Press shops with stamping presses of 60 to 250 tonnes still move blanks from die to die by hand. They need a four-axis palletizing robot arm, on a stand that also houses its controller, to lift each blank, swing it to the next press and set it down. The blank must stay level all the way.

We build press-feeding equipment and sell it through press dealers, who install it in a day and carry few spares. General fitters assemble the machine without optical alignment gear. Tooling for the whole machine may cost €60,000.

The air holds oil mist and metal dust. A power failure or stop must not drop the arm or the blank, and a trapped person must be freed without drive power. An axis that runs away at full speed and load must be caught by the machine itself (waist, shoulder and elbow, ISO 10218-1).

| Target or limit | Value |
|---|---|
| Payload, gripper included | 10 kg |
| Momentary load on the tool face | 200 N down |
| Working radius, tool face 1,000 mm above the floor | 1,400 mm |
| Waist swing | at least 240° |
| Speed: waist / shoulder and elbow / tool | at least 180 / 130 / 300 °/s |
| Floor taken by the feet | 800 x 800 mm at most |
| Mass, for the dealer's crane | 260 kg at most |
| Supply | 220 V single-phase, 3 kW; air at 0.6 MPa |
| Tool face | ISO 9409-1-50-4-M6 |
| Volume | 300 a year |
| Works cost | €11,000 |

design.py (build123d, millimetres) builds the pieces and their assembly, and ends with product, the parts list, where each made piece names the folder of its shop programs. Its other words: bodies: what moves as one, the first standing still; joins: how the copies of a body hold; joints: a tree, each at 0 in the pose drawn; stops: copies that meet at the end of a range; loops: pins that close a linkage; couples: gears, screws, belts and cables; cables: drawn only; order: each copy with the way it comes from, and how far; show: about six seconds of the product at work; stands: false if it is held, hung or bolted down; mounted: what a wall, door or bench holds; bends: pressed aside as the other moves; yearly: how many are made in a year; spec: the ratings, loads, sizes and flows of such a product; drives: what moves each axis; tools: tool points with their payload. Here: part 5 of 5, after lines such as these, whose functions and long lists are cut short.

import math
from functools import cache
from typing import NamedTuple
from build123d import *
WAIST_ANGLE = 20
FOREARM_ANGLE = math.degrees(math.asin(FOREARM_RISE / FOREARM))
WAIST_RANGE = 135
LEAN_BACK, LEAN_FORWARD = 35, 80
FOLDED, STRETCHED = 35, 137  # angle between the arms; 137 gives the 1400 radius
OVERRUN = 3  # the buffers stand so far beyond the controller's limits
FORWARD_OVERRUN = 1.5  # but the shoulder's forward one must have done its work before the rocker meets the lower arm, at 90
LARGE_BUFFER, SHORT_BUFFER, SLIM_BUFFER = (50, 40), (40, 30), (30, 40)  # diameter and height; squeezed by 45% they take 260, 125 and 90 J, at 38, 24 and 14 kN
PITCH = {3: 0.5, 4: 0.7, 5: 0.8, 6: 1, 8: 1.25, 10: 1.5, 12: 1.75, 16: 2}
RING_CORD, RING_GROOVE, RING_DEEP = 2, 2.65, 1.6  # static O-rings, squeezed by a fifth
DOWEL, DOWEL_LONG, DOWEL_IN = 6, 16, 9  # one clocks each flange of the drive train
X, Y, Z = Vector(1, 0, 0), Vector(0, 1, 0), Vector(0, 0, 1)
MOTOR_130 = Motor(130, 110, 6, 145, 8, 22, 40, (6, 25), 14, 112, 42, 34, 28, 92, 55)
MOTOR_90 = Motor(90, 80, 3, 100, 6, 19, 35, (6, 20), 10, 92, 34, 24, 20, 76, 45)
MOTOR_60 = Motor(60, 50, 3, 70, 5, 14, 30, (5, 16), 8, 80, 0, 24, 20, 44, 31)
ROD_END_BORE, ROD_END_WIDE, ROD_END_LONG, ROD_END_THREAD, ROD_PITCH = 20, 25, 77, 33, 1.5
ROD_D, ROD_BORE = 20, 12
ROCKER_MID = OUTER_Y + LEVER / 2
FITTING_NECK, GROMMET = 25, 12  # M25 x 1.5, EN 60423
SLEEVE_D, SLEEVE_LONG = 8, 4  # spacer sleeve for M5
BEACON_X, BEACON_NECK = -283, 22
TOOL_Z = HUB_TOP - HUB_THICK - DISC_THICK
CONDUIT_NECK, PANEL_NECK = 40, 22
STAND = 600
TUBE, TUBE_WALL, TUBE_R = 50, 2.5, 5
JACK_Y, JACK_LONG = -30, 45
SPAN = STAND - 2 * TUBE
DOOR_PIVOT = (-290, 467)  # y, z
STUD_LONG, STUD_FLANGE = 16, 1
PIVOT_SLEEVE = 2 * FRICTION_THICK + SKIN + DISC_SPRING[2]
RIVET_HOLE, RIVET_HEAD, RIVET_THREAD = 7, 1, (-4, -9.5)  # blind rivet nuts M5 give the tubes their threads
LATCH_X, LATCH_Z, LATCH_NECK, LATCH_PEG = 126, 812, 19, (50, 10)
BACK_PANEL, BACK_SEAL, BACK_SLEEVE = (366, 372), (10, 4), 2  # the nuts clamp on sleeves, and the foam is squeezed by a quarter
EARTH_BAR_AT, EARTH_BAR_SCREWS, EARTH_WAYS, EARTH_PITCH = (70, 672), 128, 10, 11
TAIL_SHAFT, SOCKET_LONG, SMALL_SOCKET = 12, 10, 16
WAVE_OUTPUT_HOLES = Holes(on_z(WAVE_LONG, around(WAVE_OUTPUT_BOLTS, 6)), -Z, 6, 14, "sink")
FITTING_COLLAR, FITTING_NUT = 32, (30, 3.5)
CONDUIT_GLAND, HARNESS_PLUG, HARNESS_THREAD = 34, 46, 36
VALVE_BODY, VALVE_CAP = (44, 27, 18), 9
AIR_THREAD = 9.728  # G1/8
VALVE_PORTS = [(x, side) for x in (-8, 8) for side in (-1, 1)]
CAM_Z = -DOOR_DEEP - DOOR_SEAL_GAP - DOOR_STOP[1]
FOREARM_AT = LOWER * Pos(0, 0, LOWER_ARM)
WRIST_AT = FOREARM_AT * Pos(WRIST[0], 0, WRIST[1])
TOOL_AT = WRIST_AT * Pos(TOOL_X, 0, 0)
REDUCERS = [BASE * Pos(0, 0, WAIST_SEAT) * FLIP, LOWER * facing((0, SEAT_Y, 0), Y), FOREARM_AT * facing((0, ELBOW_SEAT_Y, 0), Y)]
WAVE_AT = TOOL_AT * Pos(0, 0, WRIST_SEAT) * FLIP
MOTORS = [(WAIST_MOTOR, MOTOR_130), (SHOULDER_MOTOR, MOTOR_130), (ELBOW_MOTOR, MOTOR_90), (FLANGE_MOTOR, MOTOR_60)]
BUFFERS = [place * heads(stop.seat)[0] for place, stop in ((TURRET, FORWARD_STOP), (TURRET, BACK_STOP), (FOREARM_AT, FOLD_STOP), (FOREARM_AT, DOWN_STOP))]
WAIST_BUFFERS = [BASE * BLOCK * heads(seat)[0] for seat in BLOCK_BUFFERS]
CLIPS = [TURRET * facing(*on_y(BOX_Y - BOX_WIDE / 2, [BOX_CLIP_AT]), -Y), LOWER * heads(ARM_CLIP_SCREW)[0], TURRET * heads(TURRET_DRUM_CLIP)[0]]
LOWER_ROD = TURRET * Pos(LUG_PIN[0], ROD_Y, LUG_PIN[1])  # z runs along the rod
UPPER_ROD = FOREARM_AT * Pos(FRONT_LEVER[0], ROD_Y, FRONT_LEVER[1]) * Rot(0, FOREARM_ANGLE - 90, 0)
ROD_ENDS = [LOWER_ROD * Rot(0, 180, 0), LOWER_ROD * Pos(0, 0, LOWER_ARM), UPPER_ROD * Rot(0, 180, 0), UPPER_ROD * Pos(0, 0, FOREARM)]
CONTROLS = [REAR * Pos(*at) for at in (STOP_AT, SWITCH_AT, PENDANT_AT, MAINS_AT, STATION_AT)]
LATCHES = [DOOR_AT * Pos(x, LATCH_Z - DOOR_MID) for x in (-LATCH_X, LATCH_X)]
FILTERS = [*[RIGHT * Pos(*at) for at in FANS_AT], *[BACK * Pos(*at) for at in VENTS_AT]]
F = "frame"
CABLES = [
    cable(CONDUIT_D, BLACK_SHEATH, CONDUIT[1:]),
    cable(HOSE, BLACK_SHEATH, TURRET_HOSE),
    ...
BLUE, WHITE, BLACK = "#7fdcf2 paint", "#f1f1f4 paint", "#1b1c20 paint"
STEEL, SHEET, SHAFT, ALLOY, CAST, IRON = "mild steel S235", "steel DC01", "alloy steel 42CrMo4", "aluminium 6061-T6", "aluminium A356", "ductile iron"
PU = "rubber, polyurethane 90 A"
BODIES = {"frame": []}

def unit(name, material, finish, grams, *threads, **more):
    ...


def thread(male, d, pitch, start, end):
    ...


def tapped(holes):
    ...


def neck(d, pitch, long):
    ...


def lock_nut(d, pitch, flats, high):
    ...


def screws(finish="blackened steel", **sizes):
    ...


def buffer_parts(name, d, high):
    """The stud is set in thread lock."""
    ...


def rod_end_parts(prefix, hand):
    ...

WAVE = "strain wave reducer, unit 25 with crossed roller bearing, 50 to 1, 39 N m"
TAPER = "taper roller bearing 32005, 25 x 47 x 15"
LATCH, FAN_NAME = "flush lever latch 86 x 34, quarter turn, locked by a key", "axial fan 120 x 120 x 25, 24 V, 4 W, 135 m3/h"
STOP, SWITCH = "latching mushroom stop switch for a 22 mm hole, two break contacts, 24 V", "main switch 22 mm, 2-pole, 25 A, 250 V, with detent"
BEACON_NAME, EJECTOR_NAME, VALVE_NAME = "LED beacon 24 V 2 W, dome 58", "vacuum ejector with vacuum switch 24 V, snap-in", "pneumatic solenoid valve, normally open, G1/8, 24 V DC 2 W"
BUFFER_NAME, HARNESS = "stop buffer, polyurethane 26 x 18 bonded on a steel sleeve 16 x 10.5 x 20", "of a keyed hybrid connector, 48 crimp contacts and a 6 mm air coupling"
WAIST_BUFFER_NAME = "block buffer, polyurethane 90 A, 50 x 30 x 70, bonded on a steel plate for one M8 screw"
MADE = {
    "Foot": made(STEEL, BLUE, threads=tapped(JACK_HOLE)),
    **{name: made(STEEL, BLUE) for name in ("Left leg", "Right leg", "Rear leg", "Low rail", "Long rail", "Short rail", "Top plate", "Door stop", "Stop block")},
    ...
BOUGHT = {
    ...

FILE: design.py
    "Circular spline": unit(WAVE, "steel in an aluminium housing", "aluminium", 900),
    "Flexspline": unit(WAVE, "alloy steel", "ground steel", 420, *tapped(WAVE_OUTPUT_HOLES)),
    "Crossed roller bearing": unit(WAVE, "bearing steel", "ground steel", 200),
    "Flange lip seal": unit(WAVE, "rubber NBR", "black rubber", 10),
    "Wave generator": unit(WAVE, "bearing steel", "ground steel", 220),
    "Taper outer ring": unit(TAPER, "bearing steel 100Cr6", "ground steel", 36),
    "Taper inner ring": unit(TAPER, "bearing steel 100Cr6", "ground steel", 74),
    "Shaft seal": unit("rotary shaft seal 30 x 47 x 7, type A, nbr", "rubber", "black rubber", 16),
    **{f"O-ring {bore}": {"bought": f"ORING {bore}x{RING_CORD}", "material": "rubber NBR"} for bore in (154, 118, 114, 84, 75, 54, 46)},
    **rod_end_parts("R", "right"),
    **rod_end_parts("Left-hand r", "left"),
    "Jam nut": {"bought": "ISO4035 M20x1.5", "finish": "blackened steel"},
    "Left-hand jam nut": unit("thin hexagon nut M20 x 1.5, left-hand", "steel", "blackened steel", 36, thread(False, ROD_D, ROD_PITCH, (0, 0, 0), (0, 0, 10))),
    "Earth lock washer": unit("toothed lock washer for M6, 11 x 0.7", "spring steel", "zinc steel", 0.3),
    **{name: unit("hardened clamping washer DIN6340 M10, 28 x 4", "steel C45", "zinc steel", 16) for name in ("Pin washer", "Lug washer")},
    # the arm's screws are class 12.9 or 10.9, the wrist cap's always 12.9, and are set in thread lock
    **screws(Base_screw="ISO4762 M12x30", Case_screw="ISO4762 M8x35", Elbow_case_screw="ISO4762 M6x35", Wave_screw="ISO4762 M5x40", Waist_output_screw="ISO4762 M10x35",
             Shoulder_output_screw="ISO4762 M10x40", Elbow_output_screw="ISO4762 M8x35", Adapter_screw="ISO4762 M6x16", Motor_90_screw="ISO4762 M6x20", Motor_130_screw="ISO4762 M8x25",
             Motor_60_screw="ISO4762 M5x16", End_screw="ISO4762 M5x16", Lug_screw="ISO4762 M10x40", Bracket_screw="ISO4762 M8x20", Hose_flange_screw="ISO4762 M5x12",
             Rocker_cap_screw="ISO7380 M10x35", Plate_screw="ISO7380 M4x10", Valve_screw="ISO4762 M3x25", Block_screw="ISO4762 M10x30", Buffer_screw="ISO4762 M10x40",
             Clip_screw="ISO7380 M5x12", Guide_screw="ISO7380 M5x12", Coupling_screw="ISO7380 M4x10", Arm_cover_screw="ISO7380 M4x8", Waist_buffer_screw="ISO4762 M8x16",
             Wrist_cap_screw="ISO4762 M10x60", Hub_screw="ISO4762 M6x20", Disc_screw="ISO4762 M6x16", Pin_screw="ISO4762 M5x12", Pin_end_screw="ISO7380 M10x20"),
    **screws("zinc steel", Jack_screw=f"ISO4017 M12x{JACK_LONG}", Jack_nut="ISO4032 M12", Cam_screw="ISO7380 M5x8", Socket_screw="ISO7380 M3x10", Socket_nut="ISO10511 M3",
             Door_screw="ISO7380 M5x16", Door_washer="ISO7089 M5", Stud_washer="ISO7089 M5", Stud_nut="ISO7040 M5", Regulator_screw="ISO7380 M5x10",
             Regulator_nut="ISO4032 M5", Vent_screw="ISO7380 M5x12", Vent_nut="ISO4032 M5", Valve_nut="ISO10511 M3", Clip_nut="ISO7040 M5",
             Earth_screw="ISO4762 M6x20", Earth_nut="ISO4032 M6", Back_nut="ISO7040 M5", Plate_standoff="STANDOFF M6x12",
             Backplate_screw="ISO4762 M6x12", Drive_screw="ISO7380 M4x8", Rail_screw="ISO7380 M4x6", Gear_screw="ISO7380 M4x8", Board_standoff="STANDOFF M3x12",
             Board_screw="ISO7380 M3x6", Battery_screw="ISO7380 M4x10", Battery_nut="ISO10511 M4", Valve_cover_screw="ISO7380 M5x12", Base_dowel="ISO2338 8x20", Lug_dowel="ISO2338 10x32", Block_dowel="ISO2338 12x35",
             Clocking_dowel=f"ISO2338 {DOWEL}x{DOWEL_LONG}"),
    "Buffer sleeve": unit(BUFFER_NAME, "steel", "blackened steel", 18),
    "Buffer": unit(BUFFER_NAME, PU, "black rubber", 7),
    "Waist buffer": unit(WAIST_BUFFER_NAME, PU, "#7fdcf2 plastic", 113),
    "Waist buffer foot": unit(WAIST_BUFFER_NAME, "steel", "zinc steel", 45),
    **buffer_parts("Large buffer", *LARGE_BUFFER),
    **buffer_parts("Short buffer", *SHORT_BUFFER),
    **buffer_parts("Slim buffer", *SLIM_BUFFER),
    "Fan screw": unit("self-tapping fan screw 5 x 10", "steel", "blackened steel", 2, neck(5, -1.6, 10)),
    "Rivet nut": unit("blind rivet nut M5, flat head, sheet 0.5-3, steel", "zinc steel", "zinc steel", 2, thread(False, 5, PITCH[5], *[(0, 0, z) for z in RIVET_THREAD]), set=True),
    **{f"{name} sleeve": unit(f"steel spacer sleeve 8 x 5.3 x {long:g}", "steel", "zinc steel", round(0.22 * long, 1))
       for name, long in (("Back", BACK_SLEEVE), ("Cover", SLEEVE_LONG), ("Door", PIVOT_SLEEVE))},
    "Friction washer": unit("self-adhesive friction washer 16 x 8.3 x 1", "vulcanised fibre", "black plastic", 0.2),
    "Disc spring": unit("disc spring 16 x 8.2 x 0.9, 1.25 high, series A", "spring steel", "blackened steel", 1.1),
    **{name: unit(f"weld stud M5 x {STUD_LONG}, ISO 13918 PT, steel 4.8, copper plated", STEEL, "copper", 2.3, thread(True, 5, PITCH[5], (0, 0, 2), (0, 0, STUD_LONG)))
       for name in ("Door stud", "Back stud")},
    "Door seal": unit("self-adhesive EPDM foam D-profile 8 x 8, 1.8 m", "foam", "black rubber", 18),
    "Back seal": unit("self-adhesive EPDM foam strip 10 x 4, 1.4 m", "foam", "black rubber", 8),
    "Earth lug": unit("crimp ring lug for M6, 2.5 mm2", "copper", "tin", 1.2),
    "Tube plug": unit("tube end plug or cap, plug for tube 50 x 50 x 1-2.5", "polyethylene", "black plastic", 14),
    "Latch housing": unit(LATCH, "zinc", BLACK, 90, neck(LATCH_NECK, 1, 18)),
    "Latch lever": unit(LATCH, "zinc", BLACK, 50, thread(False, 5, PITCH[5], (0, 0, CAM_Z - 3), (0, 0, CAM_Z + 7))),
    "Latch cam": unit("latch cam 34, square drive 8", "steel", "zinc steel", 18),
    "Latch nut": lock_nut(LATCH_NECK, 1, 22, 4),
    "Fan frame": unit(FAN_NAME, "pbt, glass-filled", "black plastic", 102),
    "Fan rotor": unit(FAN_NAME, "pbt, glass-filled", "dark grey plastic", 70),
    "Fan filter": unit("fan guard 120 with filter mat", "ABS", "black plastic", 60),
    "Finger guard": unit("finger guard 120", "ABS", "black plastic", 16),
    "Press socket": unit("heavy-duty panel socket, 16 poles, 16 A, keyed", "aluminium", "dark grey paint", 180),
    "Conduit gland": unit("conduit gland M40x1.5 for corrugated conduit 42.5", "PA6", "black plastic", 45, neck(CONDUIT_NECK, 1.5, 12)),
    "Harness socket": unit(f"panel socket M40x1.5 {HARNESS}", "aluminium", BLACK, 70, neck(CONDUIT_NECK, 1.5, 12), thread(True, HARNESS_THREAD, 1.5, (0, 0, 4), (0, 0, 18))),
    "Harness plug": unit(f"plug, for conduit 42.5, {HARNESS}", "aluminium", BLACK, 110, thread(False, HARNESS_THREAD, 1.5, (0, 0, 4), (0, 0, 18.5))),
    "Conduit nut": lock_nut(CONDUIT_NECK, 1.5, 46, 5),
    "Emergency stop": unit(STOP, "PA6", "yellow plastic", 46, neck(PANEL_NECK, 1, 12)),
    "Emergency stop head": unit(STOP, "PA6", "red plastic", 14),
    "Main switch": unit(SWITCH, "PA6", "yellow plastic", 90, neck(PANEL_NECK, 1, 12)),
    "Main switch knob": unit(SWITCH, "PA6", "red plastic", 16),
    "Station socket": unit("circular socket for the operator's stop and reset station outside the guard, 8 poles, keyed, M22", "brass", "nickel", 50, neck(PANEL_NECK, 1, 12)),
    "Brake button": unit("push button with a guard ring for a 22 mm hole, one make contact, 24 V 2 A", "PA6", "black plastic", 30, neck(PANEL_NECK, 1, 12)),
    "Pendant socket": unit("circular socket for the teach pendant, 19 poles, keyed, M22", "brass", "nickel", 50, neck(PANEL_NECK, 1, 12)),
    "Panel nut": lock_nut(PANEL_NECK, 1, 26, 5),
    "Mains inlet": unit("circular mains inlet, 2 poles and earth, 250 V 25 A, keyed, M22", "PA6 V0", "black plastic", 22, neck(PANEL_NECK, 1, 12)),
    "Gland nut": lock_nut(FITTING_NECK, 1.5, *FITTING_NUT),
    "Air regulator": unit("air filter-regulator G1/4 with gauge, 0.5 to 0.7 MPa", "aluminium", "aluminium", 280),
    "Grommet": unit("rubber grommet for a 12 mm hole, 12 x 8, 1.5 mm panel", "rubber", "black rubber", 1),
    "Air bush": unit("ribbed push-in grommet for a 10 mm hole in a thick wall, bore 7", "rubber", "black rubber", 0.5),
    "Servo drive": unit("AC servo drive 220 V 1.5 kW, 7.6 A, 23 A peak, EtherCAT, 24 V control supply, safe torque off, dynamic brake and braking resistor built in",
                        "aluminium and PC-ABS V0", "dark grey plastic", 1200),
    "Motion controller": unit("robot motion controller, 4 to 6 axes, EtherCAT, 24 V 12 W", "steel", "grey paint", 800),
    "Power supply": unit("switch-mode power supply 230 V to 24 V, 150 W, 6.5 A, fused, 40 x 125 x 113, clips on a top-hat rail", "aluminium", "aluminium", 600),
    "DIN rail": unit("top-hat rail 35 x 7.5, 190 long", "steel", "zinc steel", 65),
    "Breaker": unit("circuit breaker 2-pole C16, 230 V, clips on a top-hat rail", "PA6 V0", "white plastic", 220),
    "Contactor": unit("contactor 18 A, 24 V DC coil with suppressor, mirror contact, clips on a top-hat rail", "PA6 V0", "grey plastic", 300),
    "Safety relay": unit("configurable safety relay 24 V: six two-channel inputs, monitored reset, feedback loop, instant and delayed contacts; clips on a top-hat rail",
                         "PA6 V0", "yellow plastic", 420),
    "Terminal block": unit("distribution terminal block, 2 x 6 screws, 4 mm2, clips on a top-hat rail", "PA6 V0", "grey plastic", 70),
    "Earth bar": unit(f"earth bar, {EARTH_WAYS} ways of 6 mm2", "brass", "brass", 110),
    "Mains filter": unit("mains filter 250 V 20 A", "steel", "zinc steel", 320),
    "Mains filter terminals": unit("mains filter 250 V 20 A", "PA6 V0", "grey plastic", 10),
    "Encoder battery box": unit("encoder battery box, 4 primary lithium cells 3.6 V, each behind a diode and resistor", "ABS", "black plastic", 110),
    "Brake battery": unit("rechargeable battery box 24 V 1.3 Ah, sealed lead-acid, with a 3 A fuse and a charger that runs on 24 V DC", "ABS", "black plastic", 1500),
    "Power plug": unit("keyed elbow plug M28, 7 poles, 25 A, motor and brake", "aluminium", "#55525e paint", 130, thread(False, MOTOR_130.socket, 1, (0, 0, 0.5), (0, 0, SOCKET_LONG))),
    "Motor plug": unit("keyed elbow plug M20, 6 poles, 15 A, motor and brake", "zinc", "#55525e paint", 60, thread(False, MOTOR_90.socket, 1, (0, 0, 0.5), (0, 0, SOCKET_LONG))),
    "Encoder plug": unit("keyed elbow plug M16, 7 poles, signal", "zinc", "#55525e paint", 35, thread(False, SMALL_SOCKET, 1, (0, 0, 0.5), (0, 0, SOCKET_LONG))),
    "Grease plug": unit("screw plug DIN908 M16x1.5, steel, hexagon socket 8, with captive seal", "steel", "blackened steel", 22, neck(16, 1.5, 12)),
    "Vent plug": unit("taper screw plug DIN906 M8x1, steel, hexagon socket 4", "steel", "blackened steel", 2.5, neck(8, 1, 8)),
    "Grease nipple": unit("cone-head lubricating nipple M6, short", "steel", "zinc steel", 3, neck(6, 1, 5.5)),
    "Hose flange": unit("flanged bulkhead coupling for corrugated conduit 28.5", "PA6", "black plastic", 34),
    "Hose clip": unit("snap-in holder for corrugated conduit 28.5, one M5 screw", "PA6", "black plastic", 8),
    "Hose guide": unit("sliding feed-through for corrugated conduit 28.5, with side flange", "POM", "light grey plastic", 16),

    "Hose elbow": unit("conduit elbow M25x1.5 for corrugated conduit 28.5, with a sealed side outlet", "PA6", "black plastic", 36, neck(FITTING_NECK, 1.5, 9)),
    "Plate elbow": unit("elbow cable gland M25x1.5 with a two-hole seal", "PA6", "black plastic", 24, neck(FITTING_NECK, 1.5, 9)),
    "Vacuum coupling": unit("push-in union for 6 mm tube, with fixing lug", "PBT", "black plastic", 5),
    "Beacon base": unit(BEACON_NAME, "PC", "#f09a20 plastic", 35, neck(BEACON_NECK, 1, 12)),
    "Beacon dome": unit(BEACON_NAME, "PC", "white plastic", 18),
    "Vacuum ejector": unit(EJECTOR_NAME, "PBT", "#33324a plastic", 150),
    "Vacuum switch": unit(EJECTOR_NAME, "PBT", "light grey plastic", 30),
    "Solenoid valve": unit(VALVE_NAME, "aluminium", "aluminium", 51,
                           *[thread(False, AIR_THREAD, 0.907, *[(x, side * (VALVE_BODY[1] / 2 - deep), VALVE_BODY[2] / 2) for deep in (0, 8)]) for x, side in VALVE_PORTS]),
    "Valve coil": unit(VALVE_NAME, "PA6 over copper", "#7c7590 plastic", 55),
    "Valve cap": unit(VALVE_NAME, "PA6", "#33324a plastic", 4),
    "Silencer": unit("sintered exhaust silencer G1/8", "brass", "brass", 8, neck(AIR_THREAD, 0.907, 6)),
    "Air fitting": unit("push-in fitting G1/8 for 6 mm tube", "brass", "nickel", 9, neck(AIR_THREAD, 0.907, 6)),
}


def names(*items):
    """Copies: a piece's name for its first copy, (name, k) for the k-th, (name, first, last) for a run."""
    runs = [(item, 1) if isinstance(item, str) else item for item in items]
    return [f"{run[0]}-{k}" for run in runs for k in range(run[1], run[-1] + 1)]


def arm_way(way):
    return list(Vector(way).rotate(Axis.Z, WAIST_ANGLE))


def put(body, items, way=None, travel=60, **more):
    """A step of the assembly, which also gives its copies to their body. body and items may be dicts' keys and values, for a unit that spans bodies."""
    step = []
    for owner, some in ({body: items} if body else items).items():
        BODIES.setdefault(owner, []).extend(names(*some))
        step += names(*some)
    return {"put": step, **({"from": list(way), "travel": travel} if way else {}), **more}


def group(name, steps, way=None, travel=0, **more):
    """Built aside, then fitted."""
    return [{"group": name, "steps": steps}, {"put": [f"@{name}"], **({"from": list(way), "travel": travel} if way else {}), **more}]


def in_cabinet(*moves, out=-Y):
    """From its place in the cabinet by these moves, then out by the door's opening or by the hatch."""
    return {"path": [list(move) for move in (*moves, out * (STAND + TUBE))]}


def nth(k, count):
    return k * count - count + 1, k * count


NEAR, FAR, AHEAD, BEHIND = arm_way(-Y), arm_way(Y), arm_way(-X), arm_way(X)


def out_of(place, way=Z):
    return list(Plane(place).from_local_coords(way) - place.position)


def motor_steps(joint, body, size, k):
    parts = [(f"Motor {size} {part}", k) for part in ("stator", "brake", "encoder") if part != "brake" or size != MOTOR_60.frame]
    place = MOTORS[("waist", "shoulder", "elbow", "flange").index(joint)][0]
    return [put(None, {body: parts, f"{joint} rotor": [(f"Motor {size} rotor", k)]}), put(f"{joint} rotor", [(f"Motor {size} key", k)], out_of(place, X), 20)]


def reducer_steps(joint, case_body, carrier_body, ring_copy):
    return [put(None, {case_body: [f"{joint} reducer case", (f"{joint} main bearing", 1, 2), f"{joint} lip seal"], carrier_body: [f"{joint} reducer carrier"]}),
            put(case_body, [ring_copy], in_place="opened")]


def gear_steps(joint, end_screw, way):
    return [put(f"{joint} rotor", [f"{joint.capitalize()} input gear"], way), put(f"{joint} rotor", [("End screw", end_screw)], way, 120)]


def buffer_step(body, name, k, place):
    return put(body, [(name, k), (f"{name} foot", k)], out_of(place), 20)


def outer_ring_steps(first, body):
    return [put(body, [("Taper outer ring", first + k)], way, 40) for k, way in enumerate((NEAR, FAR))]


def cone_steps(k, inner_body, outer_body, way):
    """The seal goes in once the preload has been gauged."""
    return [put(inner_body, [("Taper inner ring", k)], way, 40), put(outer_body, [("Shaft seal", k)], way, 20)]


def pin_steps(k, body, way):
    return [put(body, [("Rod pin", k)], way, 70), put(body, [("Pin screw", *nth(k, 3))], way, 25)]


def pin_end_steps(k, body, way):
    return [put(body, [("Pin washer", k)], way, 15), put(body, [("Pin end screw", k)], way, 30)]


def rod_steps(k, name, place, first_body, second_body):
    body, up, down = name.lower(), out_of(place), out_of(place, -Z)
    return group(body, [put(body, [name]), put(body, [("Jam nut", k)], down), put(body, [("Left-hand jam nut", k)], up),
                        put(None, {body: [("Rod end", k)], first_body: [("Rod end ball", k)]}, down),
                        put(None, {body: [("Left-hand rod end", k)], second_body: [("Left-hand rod end ball", k)]}, up)], FAR, 80)


def plate_steps(k, elbow):
    return [*group(f"cable plate {k}", [put("forearm", [("Cable plate", k)]), put("forearm", [elbow], NEAR, 20), put("forearm", [("Gland nut", k)], FAR, 20)], NEAR, 30),
            put("forearm", [("Plate screw", *nth(k, 4))], NEAR, 45)]


ORDER = [
    put(F, [("Foot", 1, 4)]),
    put(F, ["Left leg", "Right leg", ("Rear leg", 1, 2)], Z),
    put(F, [("Low rail", 1, 2)], Z, 800),
    put(F, [("Low rail", 3, 4)], Z, 800),
    put(F, ["Cabinet floor"], Z, 430),
    put(F, [("Long rail", 1, 2)], Z),
    put(F, [("Short rail", 1, 2)], Z),
    put(F, ["Door stop"], -Y),
    put(F, ["Right panel"], X),
    put(F, ["Left panel"], -X),
    put(F, ["Rear wall"], Y),
    put(F, ["Top plate"], Z),
    put(F, [("Door stud", 4, 5)], -Y, 30),
    put(F, [("Back stud", 1, 6)], Y, 30),
    put(F, [("Plate standoff", 1, 4)], -X, 20),
    put(F, ["Rivet nut"], X, 20),
    put(F, [("Rivet nut", 2)], -X, 20),
    put(F, [("Stud washer", 4, 5)], -Y, 30),
    put(F, [("Stud nut", 4, 5)], -Y, 30),
    put(F, [("Tube plug", 1, 2)], -X, 30),
    put(F, [("Tube plug", 3, 4)], X, 30),
    *[step for k in range(1, 5) for step in group(f"jack {k}", [put(F, [("Jack screw", k)]), put(F, [("Jack nut", k)], -Z, 40)], Z, 40)],
    put(F, [("Fan filter", 1, 2), "Press socket", "Conduit gland"], X),
    put(None, {F: ["Fan frame"], "upper fan": ["Fan rotor"]}, **in_cabinet(-X * 100)),
    put(None, {F: [("Fan frame", 2)], "lower fan": [("Fan rotor", 2)]}, **in_cabinet(-X * 100)),
    put(F, [("Fan screw", 1, 8), ("Socket screw", 1, 4)], X, 30),
    put(F, ["Conduit nut", ("Socket nut", 1, 4)], **in_cabinet(-X * 100, -Z * 20)),
    put(F, [("Finger guard", 1, 2)], **in_cabinet(-X * 100)),
    put(F, [("Fan screw", 9, 16)], **in_cabinet(-X * 100)),
    put(F, ["Pendant socket", "Mains inlet", "Station socket", "Air regulator", "Grommet"], Y),
    put(None, {F: ["Emergency stop"], "stop button": ["Emergency stop head"]}, Y, 70),
    put(None, {F: ["Main switch"], "switch knob": ["Main switch knob"]}, Y, 80),
    put(F, [("Regulator screw", 1, 2)], Y, 30),
    put(F, [("Panel nut", 1, 5), ("Regulator nut", 1, 2)], **in_cabinet(-Y * 80, -X * 60)),
    put(F, ["Earth screw"], -Z, 30),
    *[put(F, [piece], Z, 30) for piece in ("Earth lock washer", "Earth nut", "Earth lug", ("Earth lock washer", 2), ("Earth nut", 2))],
    *group("backplate", [
        put(F, ["Backplate"]), put(F, [("Board standoff", 1, 4)], -X, 20),
        put(F, [("Servo drive", 1, 4), "Motion controller", ("DIN rail", 1, 2), "Mains filter", ("Mains filter terminals", 1, 2), "Encoder battery box", "Earth bar", "IO board"], X, 30),
        put(F, [("Drive screw", 1, 10), ("Gear screw", 1, 6), ("Rail screw", 1, 4), ("Board screw", 1, 4)], X, 170),
        put(F, ["Breaker", ("Contactor", 1, 2), "Safety relay", "Terminal block", ("Power supply", 1, 2)], X, 20)], **in_cabinet(X * 70)),
    put(F, [("Backplate screw", 1, 4)], **in_cabinet(X * 230)),
    put(F, ["Brake battery"], **in_cabinet(Z * 30)),
    put(F, [("Battery screw", 1, 2)], **in_cabinet(Z * 70)),
    put(F, [("Battery nut", 1, 2)], -Z, 30),

    put(F, [("Block dowel", 1, 2)], Z, 60),
    *group("stop block", [put(F, ["Stop block"]), *[buffer_step(F, "Waist buffer", k, place) for k, place in enumerate(WAIST_BUFFERS, 1)],
                          *[put(F, [("Waist buffer screw", k)], out_of(place), 90) for k, place in enumerate(WAIST_BUFFERS, 1)]], Z, 40),
    put(F, [("Block screw", 1, 2)], Z, 60),
    *group("waist", [put("turret", ["Turret"]), put("turret", ["Clocking dowel"], -Z, 60),
                     *group("waist reducer", reducer_steps("Waist", "turret", F, "O-ring 154"), -Z, 80), put("turret", [("Case screw", 1, 16)], -Z),
                     *group("base", [put(F, ["Base"]), put(F, [("O-ring 118", 4), ("Clocking dowel", 2)], Z, 30), put(F, ["Vent plug"], Y, 20)], -Z, 60),
                     put(F, [("Waist output screw", 1, 8)], -Z, 70), put(F, ["Base dowel"], -Z, 30)], Z, 60),
    put(F, [("Base screw", 1, 6)], **in_cabinet(-Z * 130)),
    *group("waist adapter", [put(F, ["Waist adapter"]), put(F, ["O-ring 118"], in_place="opened"), put(F, ["O-ring 114"], -Z, 20)], **in_cabinet(-Z * 100)),
    put(F, [("Adapter screw", 1, 4)], **in_cabinet(-Z * 100)),
    *group("waist motor", [*motor_steps("waist", F, 130, 1), *gear_steps("waist", 1, Z)], **in_cabinet(-Z * 190)),
    put(F, [("Motor 130 screw", 1, 4)], **in_cabinet(-Z * 215)),
    put(F, ["Power plug", "Encoder plug"], -Y, 20),

    buffer_step("turret", "Large buffer", 1, BUFFERS[0]),
    buffer_step("turret", "Short buffer", 1, BUFFERS[1]),
    put("turret", [("Hose clip", 3)], Z, 20),
    put("turret", [("Clip screw", 3)], out_of(CLIPS[2]), 50),
    put("turret", [("Clocking dowel", 3)], FAR, 30),
    *group("shoulder reducer", reducer_steps("Shoulder", "turret", "lower arm", ("O-ring 154", 2)), FAR, 60),
    put("turret", [("Case screw", 17, 32)], FAR, 50),
    put("turret", [("O-ring 114", 2)], NEAR, 20),
    *group("shoulder motor", [*motor_steps("shoulder", "turret", 130, 2), *gear_steps("shoulder", 2, FAR)], NEAR, 90),
    put("turret", [("Motor 130 screw", 5, 8)], NEAR, 200),
    put("turret", [("Grease plug", 1, 2), "Hose flange"], NEAR, 40),
    put("turret", [("Hose flange screw", 1, 4)], NEAR),
    put("turret", ["Grease nipple", ("Vent plug", 4)], Z, 20),
    put("turret", [("Power plug", 2), ("Encoder plug", 2)], BEHIND, 20),
    *group("cable box", [put("turret", ["Box bracket"]), put("turret", ["Cable box"], Z), put("turret", ["Harness socket"], BEHIND, 30), put("turret", [("Conduit nut", 2)], AHEAD, 30),
                         put("turret", ["Hose clip"], NEAR, 20), put("turret", ["Clip screw"], NEAR, 50), put("turret", ["Clip nut"], FAR, 20),
                         put("turret", [("Brake button", 1, 3)], FAR, 50), put("turret", [("Panel nut", 6, 8)], path=[arm_way(-Y * 45), arm_way(-X * 60)])], BEHIND, 60),
    put("turret", ["Harness plug"], BEHIND, 30),
    put("turret", [("Bracket screw", 1, 2)], BEHIND, 40),
    put("turret", [("Lug dowel", 1, 2)], FAR, 30),
    put("turret", ["Levelling lug"], FAR, 40),
    put("turret", [("Lug washer", 1, 4)], FAR, 20),
    put("turret", [("Lug screw", 1, 4)], FAR, 50),
    *pin_steps(1, "turret", NEAR),
    *group("lower arm", [put("lower arm", ["Lower arm"]), put("lower arm", [("O-ring 46", 1, 2), ("Clocking dowel", 4, 5)], NEAR, 20)], FAR, 60),
    put("lower arm", ["Clamp ring", ("Grease nipple", 4)], FAR, 110),
    put("lower arm", [("Shoulder output screw", 1, 8)], FAR, 110),
    put("lower arm", [("Hose clip", 2)], FAR, 60),
    put("lower arm", [("Clip screw", 2)], FAR, 70),
    put("lower arm", ["Arm cover"], FAR, 20),
    put("lower arm", [("Arm cover screw", 1, 6)], FAR, 20),

    *group("forearm", [
        put("forearm", ["Forearm"]), *outer_ring_steps(3, "forearm"), put("wrist", ["Wrist spacer"], FAR, 70), *cone_steps(3, "wrist", "forearm", NEAR),
        *cone_steps(4, "wrist", "forearm", FAR), put("forearm", [("Clocking dowel", 6)], FAR, 50), put("forearm", ["Buffer sleeve", "Buffer"], FAR, 25),
        put("forearm", ["Buffer screw"], FAR, 45), buffer_step("forearm", "Short buffer", 2, BUFFERS[2]), buffer_step("forearm", "Slim buffer", 1, BUFFERS[3]),
        *group("elbow reducer", reducer_steps("Elbow", "forearm", "lower arm", ("O-ring 118", 3)), FAR, 70), put("forearm", [("Elbow case screw", 1, 12)], FAR, 50),
        *plate_steps(1, "Plate elbow"), *plate_steps(2, "Hose elbow"), put("forearm", [("Air bush", 1, 2)], NEAR, 15),
        put("forearm", ["Cover gasket"], Z, 20), put("forearm", [("Cover sleeve", 1, 4)], Z, 20),
        *group("valve cover", [
            put("forearm", ["Valve cover"]), put("forearm", ["Near cheek"], NEAR, 20), put("forearm", ["Far cheek"], FAR, 20),
            put("forearm", ["Beacon base", "Beacon dome"], Z, 30), put("forearm", [("Panel nut", 9)], -Z, 120),
            put("forearm", ["Vacuum ejector", "Vacuum switch"], NEAR), put("forearm", [("Grommet", 2, 3)], NEAR, 15),
            *group("valve", [put("forearm", ["Solenoid valve", "Valve coil", "Valve cap"]), put("forearm", [("Air fitting", 1, 2)], -Z, 15), put("forearm", [("Silencer", 1, 2)], Z, 15)], NEAR, 20),
            put("forearm", [("Valve screw", 1, 2)], NEAR, 30), put("forearm", [("Valve nut", 1, 2)], path=[list(Vector(FAR) * 20), [0, 0, -110]])], Z, 30),
        put("forearm", [("Valve cover screw", 1, 4)], Z, 30)], NEAR, 60),
    put("lower arm", ["Rocker axle"], FAR),
    put("lower arm", [("Elbow output screw", 1, 8)], FAR, 70),
    *group("elbow motor", [*motor_steps("elbow", "forearm", 90, 1),
                           *group("elbow adapter", [put("forearm", ["Motor adapter"]), put("forearm", [("O-ring 118", 2)], in_place="opened"), put("forearm", ["O-ring 84"], NEAR, 20)], FAR, 60),
                           put("forearm", [("Motor 90 screw", 1, 4)], NEAR, 160), put("forearm", [("Grease nipple", 2), ("Vent plug", 2)], NEAR, 30), *gear_steps("elbow", 3, FAR)], NEAR, 190),
    put("forearm", [("Adapter screw", 5, 8)], NEAR, 190),
    put("forearm", ["Motor plug", ("Encoder plug", 3)], AHEAD, 20),

    *group("wrist", [
        put("wrist", ["Wrist body"]), put("wrist", [("Clocking dowel", 7), "Vacuum coupling"], -Z, 20), put("wrist", ["Coupling screw"], -Z, 20),
        put("wrist", ["O-ring 54"], Z, 30), *group("flange motor", motor_steps("flange", "wrist", 60, 1), Z, 60), put("wrist", [("Motor 60 screw", 1, 4)], Z, 110),
        put("flange rotor", ["Wave generator"], -Z), put("flange rotor", [("End screw", 4)], -Z, 40),
        *group("strain wave unit", [put(None, {"wrist": ["Circular spline", "Crossed roller bearing", "Flange lip seal"], "flange": ["Flexspline"]}),
                                    put("wrist", ["O-ring 75"], in_place="opened")], -Z, 40),
        put("wrist", [("Wave screw", 1, 8)], -Z, 80),
        *group("tool hub", [put("flange", ["Tool hub"]), put("flange", [("Clocking dowel", 8)], Z, 20), put("flange", [("Clocking dowel", 9)], -Z, 20)], -Z, 20), put("flange", [("Hub screw", 1, 6)], -Z, 40),
        put("flange", ["Tool disc"], -Z, 20), put("flange", [("Disc screw", 1, 6)], -Z, 30),
        put("wrist", [("Motor plug", 2), ("Encoder plug", 4), ("Grease nipple", 3)], NEAR, 20), put("wrist", [("Vent plug", 3)], FAR, 20), *pin_steps(4, "wrist", NEAR)], AHEAD, 100),
    put("wrist", ["Wrist shaft"], NEAR, 130),
    put("wrist", ["Wrist cap"], FAR),
    put("wrist", ["Wrist cap screw"], FAR, 80),

    *rod_steps(1, "Lower rod", LOWER_ROD, "turret", "rocker"),
    *pin_end_steps(1, "turret", FAR),
    *rod_steps(2, "Upper rod", UPPER_ROD, "rocker", "wrist"),
    *pin_end_steps(4, "wrist", FAR),
    *group("rocker", [put("rocker", ["Rocker"]), *outer_ring_steps(1, "rocker"), *cone_steps(1, "lower arm", "rocker", NEAR), put("rocker", ["Hose guide"], FAR, 20),
                      put("rocker", [("Guide screw", 1, 2)], FAR, 30)], FAR, 70),
    put("lower arm", ["Rocker spacer"], FAR, 40),
    *cone_steps(2, "lower arm", "rocker", FAR),
    put("lower arm", ["Rocker cap"], FAR, 30),
    put("lower arm", ["Rocker cap screw"], FAR, 50),
    *pin_steps(2, "rocker", FAR),
    *pin_end_steps(2, "rocker", NEAR),
    *pin_steps(3, "rocker", FAR),
    *pin_end_steps(3, "rocker", NEAR),

    put(F, ["Door seal"], -Y, 60),
    *group("door", [put("door", ["Door"]), put("door", [("Door stud", 1, 3)], Y, 30), put("door", [("Stud washer", 1, 3)], Y, 20), put("door", [("Stud nut", 1, 3)], Y, 20),
                    put("door", ["Friction washer", ("Friction washer", 4)], -X, 20), put("door", [("Friction washer", 2, 3)], X, 20),
                    put(None, {"door": ["Latch housing"], "left latch": ["Latch lever"]}, -Y, 40),
                    put(None, {"door": [("Latch housing", 2)], "right latch": [("Latch lever", 2)]}, -Y, 40), put("door", [("Latch nut", 1, 2)], Y, 40)], -Y, 60),
    *[put(F, [(name, k)], **in_cabinet(way * SPAN / 2, Z * 80, out=Y)) for k, way in ((1, X), (2, -X)) for name in ("Door sleeve", "Disc spring", "Door washer", "Door screw")],
    *[put(latch, [(name, k)], **in_cabinet(Y * 30, -Z * 250, way * LATCH_X, out=Y)) for k, latch, way in ((1, "left latch", X), (2, "right latch", -X)) for name in ("Latch cam", "Cam screw")],
    put(F, ["Back seal", ("Back sleeve", 1, 6)], Y, 30),
    *group("back panel", [put(F, ["Back panel"]), put(F, [("Fan filter", 3, 4)], Y, 20), put(F, [("Vent screw", 1, 8)], Y, 30), put(F, [("Vent nut", 1, 8)], -Y, 20)], Y, 40),
    put(F, [("Back nut", 1, 6)], Y, 20),
]


def join(kind, first, *others):
    return [[names(first)[0], other, kind] for other in names(*others)]


LEGS = ["Left leg", ("Rear leg", 1), "Right leg", ("Rear leg", 2)]
JOINS = [
    # MIG fillets on the frame, stitch welds on the skins
    *[j for k, leg in enumerate(LEGS) for j in join("weld", leg, ("Foot", k + 1), ("Long rail", k % 2 + 1), ("Low rail", k % 2 + 1), ("Low rail", 4 - k // 2), "Cabinet floor")],
    *join("weld", "Short rail", ("Long rail", 1, 2), "Left panel"), *join("weld", ("Short rail", 2), ("Long rail", 1, 2), "Right panel"),
    *join("weld", "Left panel", *LEGS[:2]), *join("weld", "Right panel", *LEGS[2:]),
    *join("weld", "Top plate", ("Long rail", 1, 2), ("Short rail", 1, 2)), *join("weld", "Door stop", "Long rail", *LEGS[::2], "Cabinet floor"),
    *join("weld", "Rear wall", *LEGS[1::2], ("Long rail", 2), "Cabinet floor"),
    *join("weld", "Door", ("Door stud", 1, 3)), *join("weld", "Door stop", ("Door stud", 4, 5)), *join("weld", "Rear wall", ("Back stud", 1, 6)),  # by capacitor discharge
    *join("glue", "Door stop", "Door seal"), *join("glue", "Rear wall", "Back seal"), *join("glue", "Door", ("Friction washer", 1, 4)),
    *[j for name, count in (("Waist", 2), ("Large", 1), ("Short", 2), ("Slim", 1)) for k in range(1, count + 1)
      for j in join("glue", (f"{name} buffer foot", k), (f"{name} buffer", k))],  # bonded as bought
    *join("crimp", "Left leg", "Rivet nut"), *join("crimp", "Right leg", ("Rivet nut", 2)),  # set blind, like rivets
    *join("weld", "Cable box", "Box bracket"), *join("weld", "Valve cover", "Near cheek", "Far cheek"),  # TIG
    *join("press", "Long rail", "Tube plug", ("Tube plug", 3)), *join("press", ("Long rail", 2), ("Tube plug", 2), ("Tube plug", 4)),
    *join("press", "Left panel", ("Plate standoff", 1, 4)), *join("press", "Backplate", ("Board standoff", 1, 4)),  # self-clinching: the sheet flows under their heads
    *join("press", "Base", "Base dowel"), *join("press", "Top plate", ("Block dowel", 1, 2)), *join("press", "Turret", ("Lug dowel", 1, 2)),
    *join("press", "Wrist body", "Wrist shaft"), *join("press", "Forearm", ("Air bush", 1, 2)),
    *[j for k, seat in enumerate(("Turret", "Base", "Turret", "Lower arm", "Lower arm", "Forearm", "Wrist body", "Tool hub", "Tool hub"), 1) for j in join("press", seat, ("Clocking dowel", k))],
    *join("press", "Rocker", ("Taper outer ring", 1, 2), ("Shaft seal", 1, 2)), *join("press", "Forearm", ("Taper outer ring", 3, 4), ("Shaft seal", 3, 4)),
    *join("snap", "DIN rail", "Breaker", ("Contactor", 1, 2), "Terminal block"), *join("snap", ("DIN rail", 2), "Safety relay", ("Power supply", 1, 2)),
    *join("snap", "Vacuum ejector", "Near cheek"),
]


def hinge(name, on, moves, place, way, **more):
    return {"name": name, "type": "hinge", "on": on, "moves": moves, "at": list(place.position), "axis": out_of(place, way), **more}


def rotor(joint, on, k):
    return hinge(f"{joint} rotor", on, f"{joint} rotor", MOTORS[k][0], Z)


def gearing(joint, ratio, *between):
    return {"follows": f"{joint} rotor", "drive": joint, "ratio": ratio, "between": names(*between), "unit": True}


def drive(joint, size, k, rated, peak, speed, brake=True):
    return {"joint": joint, "by": names((f"Motor {size} stator", k), (f"Motor {size} rotor", k)), "rated": rated, "peak": peak, "speed": speed, "brake": brake}


ELBOW_ANGLE = 90 + FOREARM_ANGLE  # between the arms, as drawn
DOOR_OPEN = 112
product = {
    "name": "Four-axis press-tending robot, 10 kg, 1400 mm, on its cabinet stand",
    "yearly": 300,
    "pieces": {**{name: {"folder": name.lower().replace(" ", "_"), **entry} for name, entry in MADE.items()}, **BOUGHT},
    "bodies": BODIES,
    "joins": JOINS,
    "joints": [
        hinge("waist", F, "turret", REDUCERS[0], -Z, range=[-WAIST_RANGE - WAIST_ANGLE, WAIST_RANGE - WAIST_ANGLE]),
        hinge("shoulder", "turret", "lower arm", REDUCERS[1], Z, range=[-LEAN_FORWARD, LEAN_BACK]),
        # the controller also keeps the forearm between 35 above and 85 below level, and the tool out of a zone 50 round the table; the ring buffer stops the forearm at 40 above level
        # and the slim one at 88 below, whatever the two axes do; here each axis has its own limits only
        hinge("elbow", "lower arm", "forearm", REDUCERS[2], Z, range=[round(FOLDED - ELBOW_ANGLE, 1), round(STRETCHED - ELBOW_ANGLE, 1)], after={"shoulder": -25}),
        hinge("wrist pivot", "forearm", "wrist", WRIST_AT, Y),
        hinge("flange", "wrist", "flange", WAVE_AT, -Z, range=[-180, 180]),
        hinge("rocker", "lower arm", "rocker", FOREARM_AT * Pos(0, ROCKER_MID, 0), Y),
        hinge("lower rod", "turret", "lower rod", ROD_ENDS[0], Y),
        hinge("upper rod", "rocker", "upper rod", ROD_ENDS[2], Y),
        rotor("waist", F, 0), rotor("shoulder", "turret", 1), rotor("elbow", "forearm", 2), rotor("flange", "wrist", 3),
        *[hinge(name, F, name, place, Z) for name, place in zip(("upper fan", "lower fan"), FILTERS)],
        *[hinge(name, "door", name, place, Z, range=[0, 90], holds_by=names(("Latch cam", k), "Door stop")) for k, name, place in zip((1, 2), ("left latch", "right latch"), LATCHES)],
        hinge("door", F, "door", Pos(0, *DOOR_PIVOT), X, range=[0, DOOR_OPEN], after={"left latch": 90, "right latch": 90}, holds_by=names("Latch cam", "Door stop")),
        hinge("main switch", F, "switch knob", CONTROLS[1], Z, range=[0, 90], holds_by=names("Main switch", "Main switch knob")),
        {**hinge("stop button", F, "stop button", CONTROLS[0], -Z, range=[0, 5], holds_by=names("Emergency stop", "Emergency stop head")), "type": "slide"},
    ],
    # the pivots' friction holds the unlatched door up to about 35 degrees and brakes it beyond; its two stays come taut just before it would meet its sill, and carry it there
    "stops": [{"joint": "door", "at": 0, "between": names("Door", "Door seal")}, {"joint": "door", "at": DOOR_OPEN, "between": names("Door", "Cabinet floor")},
              *[{"joint": "waist", "at": way * (WAIST_RANGE + OVERRUN) - WAIST_ANGLE, "between": names("Turret", ("Waist buffer", k))} for k, way in ((1, 1), (2, -1))],
              {"joint": "shoulder", "at": -LEAN_FORWARD - FORWARD_OVERRUN, "between": names("Lower arm", "Large buffer")},
              {"joint": "shoulder", "at": LEAN_BACK + OVERRUN, "between": names("Lower arm", "Short buffer")},
              {"joint": "elbow", "at": round(FOLDED - OVERRUN - ELBOW_ANGLE, 1), "between": names("Lower arm", ("Short buffer", 2))}],
    "bends": [names("Door seal", "Door")],  # the door's lower edge wipes over the foam as it opens
    "loops": [{"between": ["lower rod", "rocker"], "at": list(ROD_ENDS[1].position), "axis": FAR}, {"between": ["upper rod", "wrist"], "at": list(ROD_ENDS[3].position), "axis": FAR}],
    "couples": [gearing("waist", -80, "Waist input gear", "Waist reducer case"), gearing("shoulder", 121, "Shoulder input gear", "Shoulder reducer carrier"),
                gearing("elbow", -121, "Elbow input gear", "Elbow reducer carrier"), gearing("flange", 50, "Wave generator", "Flexspline")],
    # rated: motor torque x ratio x 0.8, or the reducer's rating if that is less; peak likewise, from three times the motor's torque
    "drives": [drive("waist", 130, 1, 307, 920, 200), drive("shoulder", 130, 2, 412, 1030, 145), drive("elbow", 90, 1, 230, 610, 145), drive("flange", 60, 1, 39, 98, 350, False)],
    "tools": [{"on": "Tool disc-1", "at": list((TOOL_AT * Pos(0, 0, TOOL_Z)).position), "payload_kg": 10}],
    # Supply rails
    #   220 V AC, 14 A: inlet, main switch, C16 breaker, filter; then through two contactors in series to the power stages of the four drives, and direct to both power supplies.
    #   24 V logic, 6.5 A, power supply 1: controller 0.5 A; by the terminal block the drives' control supply, 4 x 0.6 A, two fans, 0.17 A each, and the brake battery's charger, 0.4 A. No stop cuts it.
    #   24 V brake battery, 1.3 Ah: feeds the three release buttons by terminals of its own on the IO board, with mains or without.
    #   24 V field, 6.5 A, power supply 2: safety relay with both contactor coils 0.6 A; IO board, 2.4 A, with plug-in fuses for brakes (3 A), logic, arm and press (1 A each).
    #   3.6 V, battery box: keeps the encoders' turn counts, through each drive's encoder plug.
    #   Earth: inlet to the earth bar; from a screw of its own each: the stud in the floor, the door, the four drives, both supplies. Turret, forearm and wrist: by their motors' cables.
    # Waist motor (7 A, 18 A peak): drive 4, 11 mm cable (4 x 1.5 and brake pair) inside the cabinet; encoder by a 6 mm cable.
    # Shoulder motor (7 A, 18 A peak): drive 3, 11 mm cable through conduit and harness plug; encoder by a 6 mm cable.
    # Elbow motor (4 A, 12 A peak): drive 2, 9 mm cable (4 x 0.75 and brake pair) through conduit, harness plug and hose; encoder by a 5 mm cable.
    # Flange motor (2.6 A, 8 A peak): drive 1, 7 mm cable (4 x 0.75) through conduit, harness plug, hose and forearm; encoder by a 5 mm cable.
    # The arm's leads are drawn in with their crimped contacts, which then click into the plugs. They fill 46% of the hose and 39% of the conduit's fittings.
    # Brakes (waist and shoulder 0.8 A, elbow 0.5 A): three outputs of the IO board, each with a 20 V clamp for fast closing; each pair joins its motor cable at the drive's plug.
    #   The controller reads their supply and stops if it fails. While its button on the cable box is held (5 mm cable through the conduit), a brake lifts without drive power.
    #   A dead drive shorts its motor's windings, so the arm then sinks and doesn't drop.
    # Valve coil and beacon: two outputs of the IO board; vacuum switch: one input; all in the 5 mm signal cable. The valve is open when dead, so a fault doesn't drop the blank.
    # Press: top-of-stroke input; its release passes two force-guided relays in series, which the controller reads back.
    # Safety relay, inputs of two channels each: the cabinet's stop button; the station's; the pendant's stop, enabling switch and teach key; the guard.
    #   In teach mode the enabling switch stands in for the guard.
    #   At once it opens two contacts to the press's own stop circuit, cuts the release relays' supply and tells the controller, which brakes the axes by their motors.
    #   0.5 s later it cuts the brakes' supply, and 0.1 s after that the drives' torque and both contactors. It starts again only by the station's reset button, with both mirror contacts shut.
    #   That station, stop and reset, is fixed outside the guard in sight of the whole cell; unplugged, it is a stop. Like pendant and guard it is left out, and its cable ends at its socket
    #   If the mains fails, the drives brake on their charge while the 24 V supplies hold up.
    # Air, 0.6 MPa: regulator, 6 mm tube up the arm, valve, ejector, coupling under the wrist, where the tool's coiled tube plugs in. The tubes stand among the cables
    "cables": CABLES,
    "order": ORDER,
    "show": [{"move": {"shoulder": -45, "elbow": 20}, "seconds": 1.2}, {"move": {"shoulder": -10, "elbow": 8}, "seconds": 0.8},
             {"move": {"waist": 110, "flange": -110}, "seconds": 1.2}, {"move": {"shoulder": -58, "elbow": 35, "flange": 90}, "seconds": 1.2},
             {"move": {"shoulder": 10, "elbow": -20}, "seconds": 1}, {"move": {"waist": 0, "shoulder": 0, "elbow": 0, "flange": 0}, "seconds": 1.2}],
    "stands": False,
    "mounted": names(("Foot", 1, 4)),
    "spec": {"grams": 231000, "volts": 220, "watts": 3000, "loads": [{"on": "Tool disc-1", "newtons": 200, "way": [0, 0, -1]}]},
}
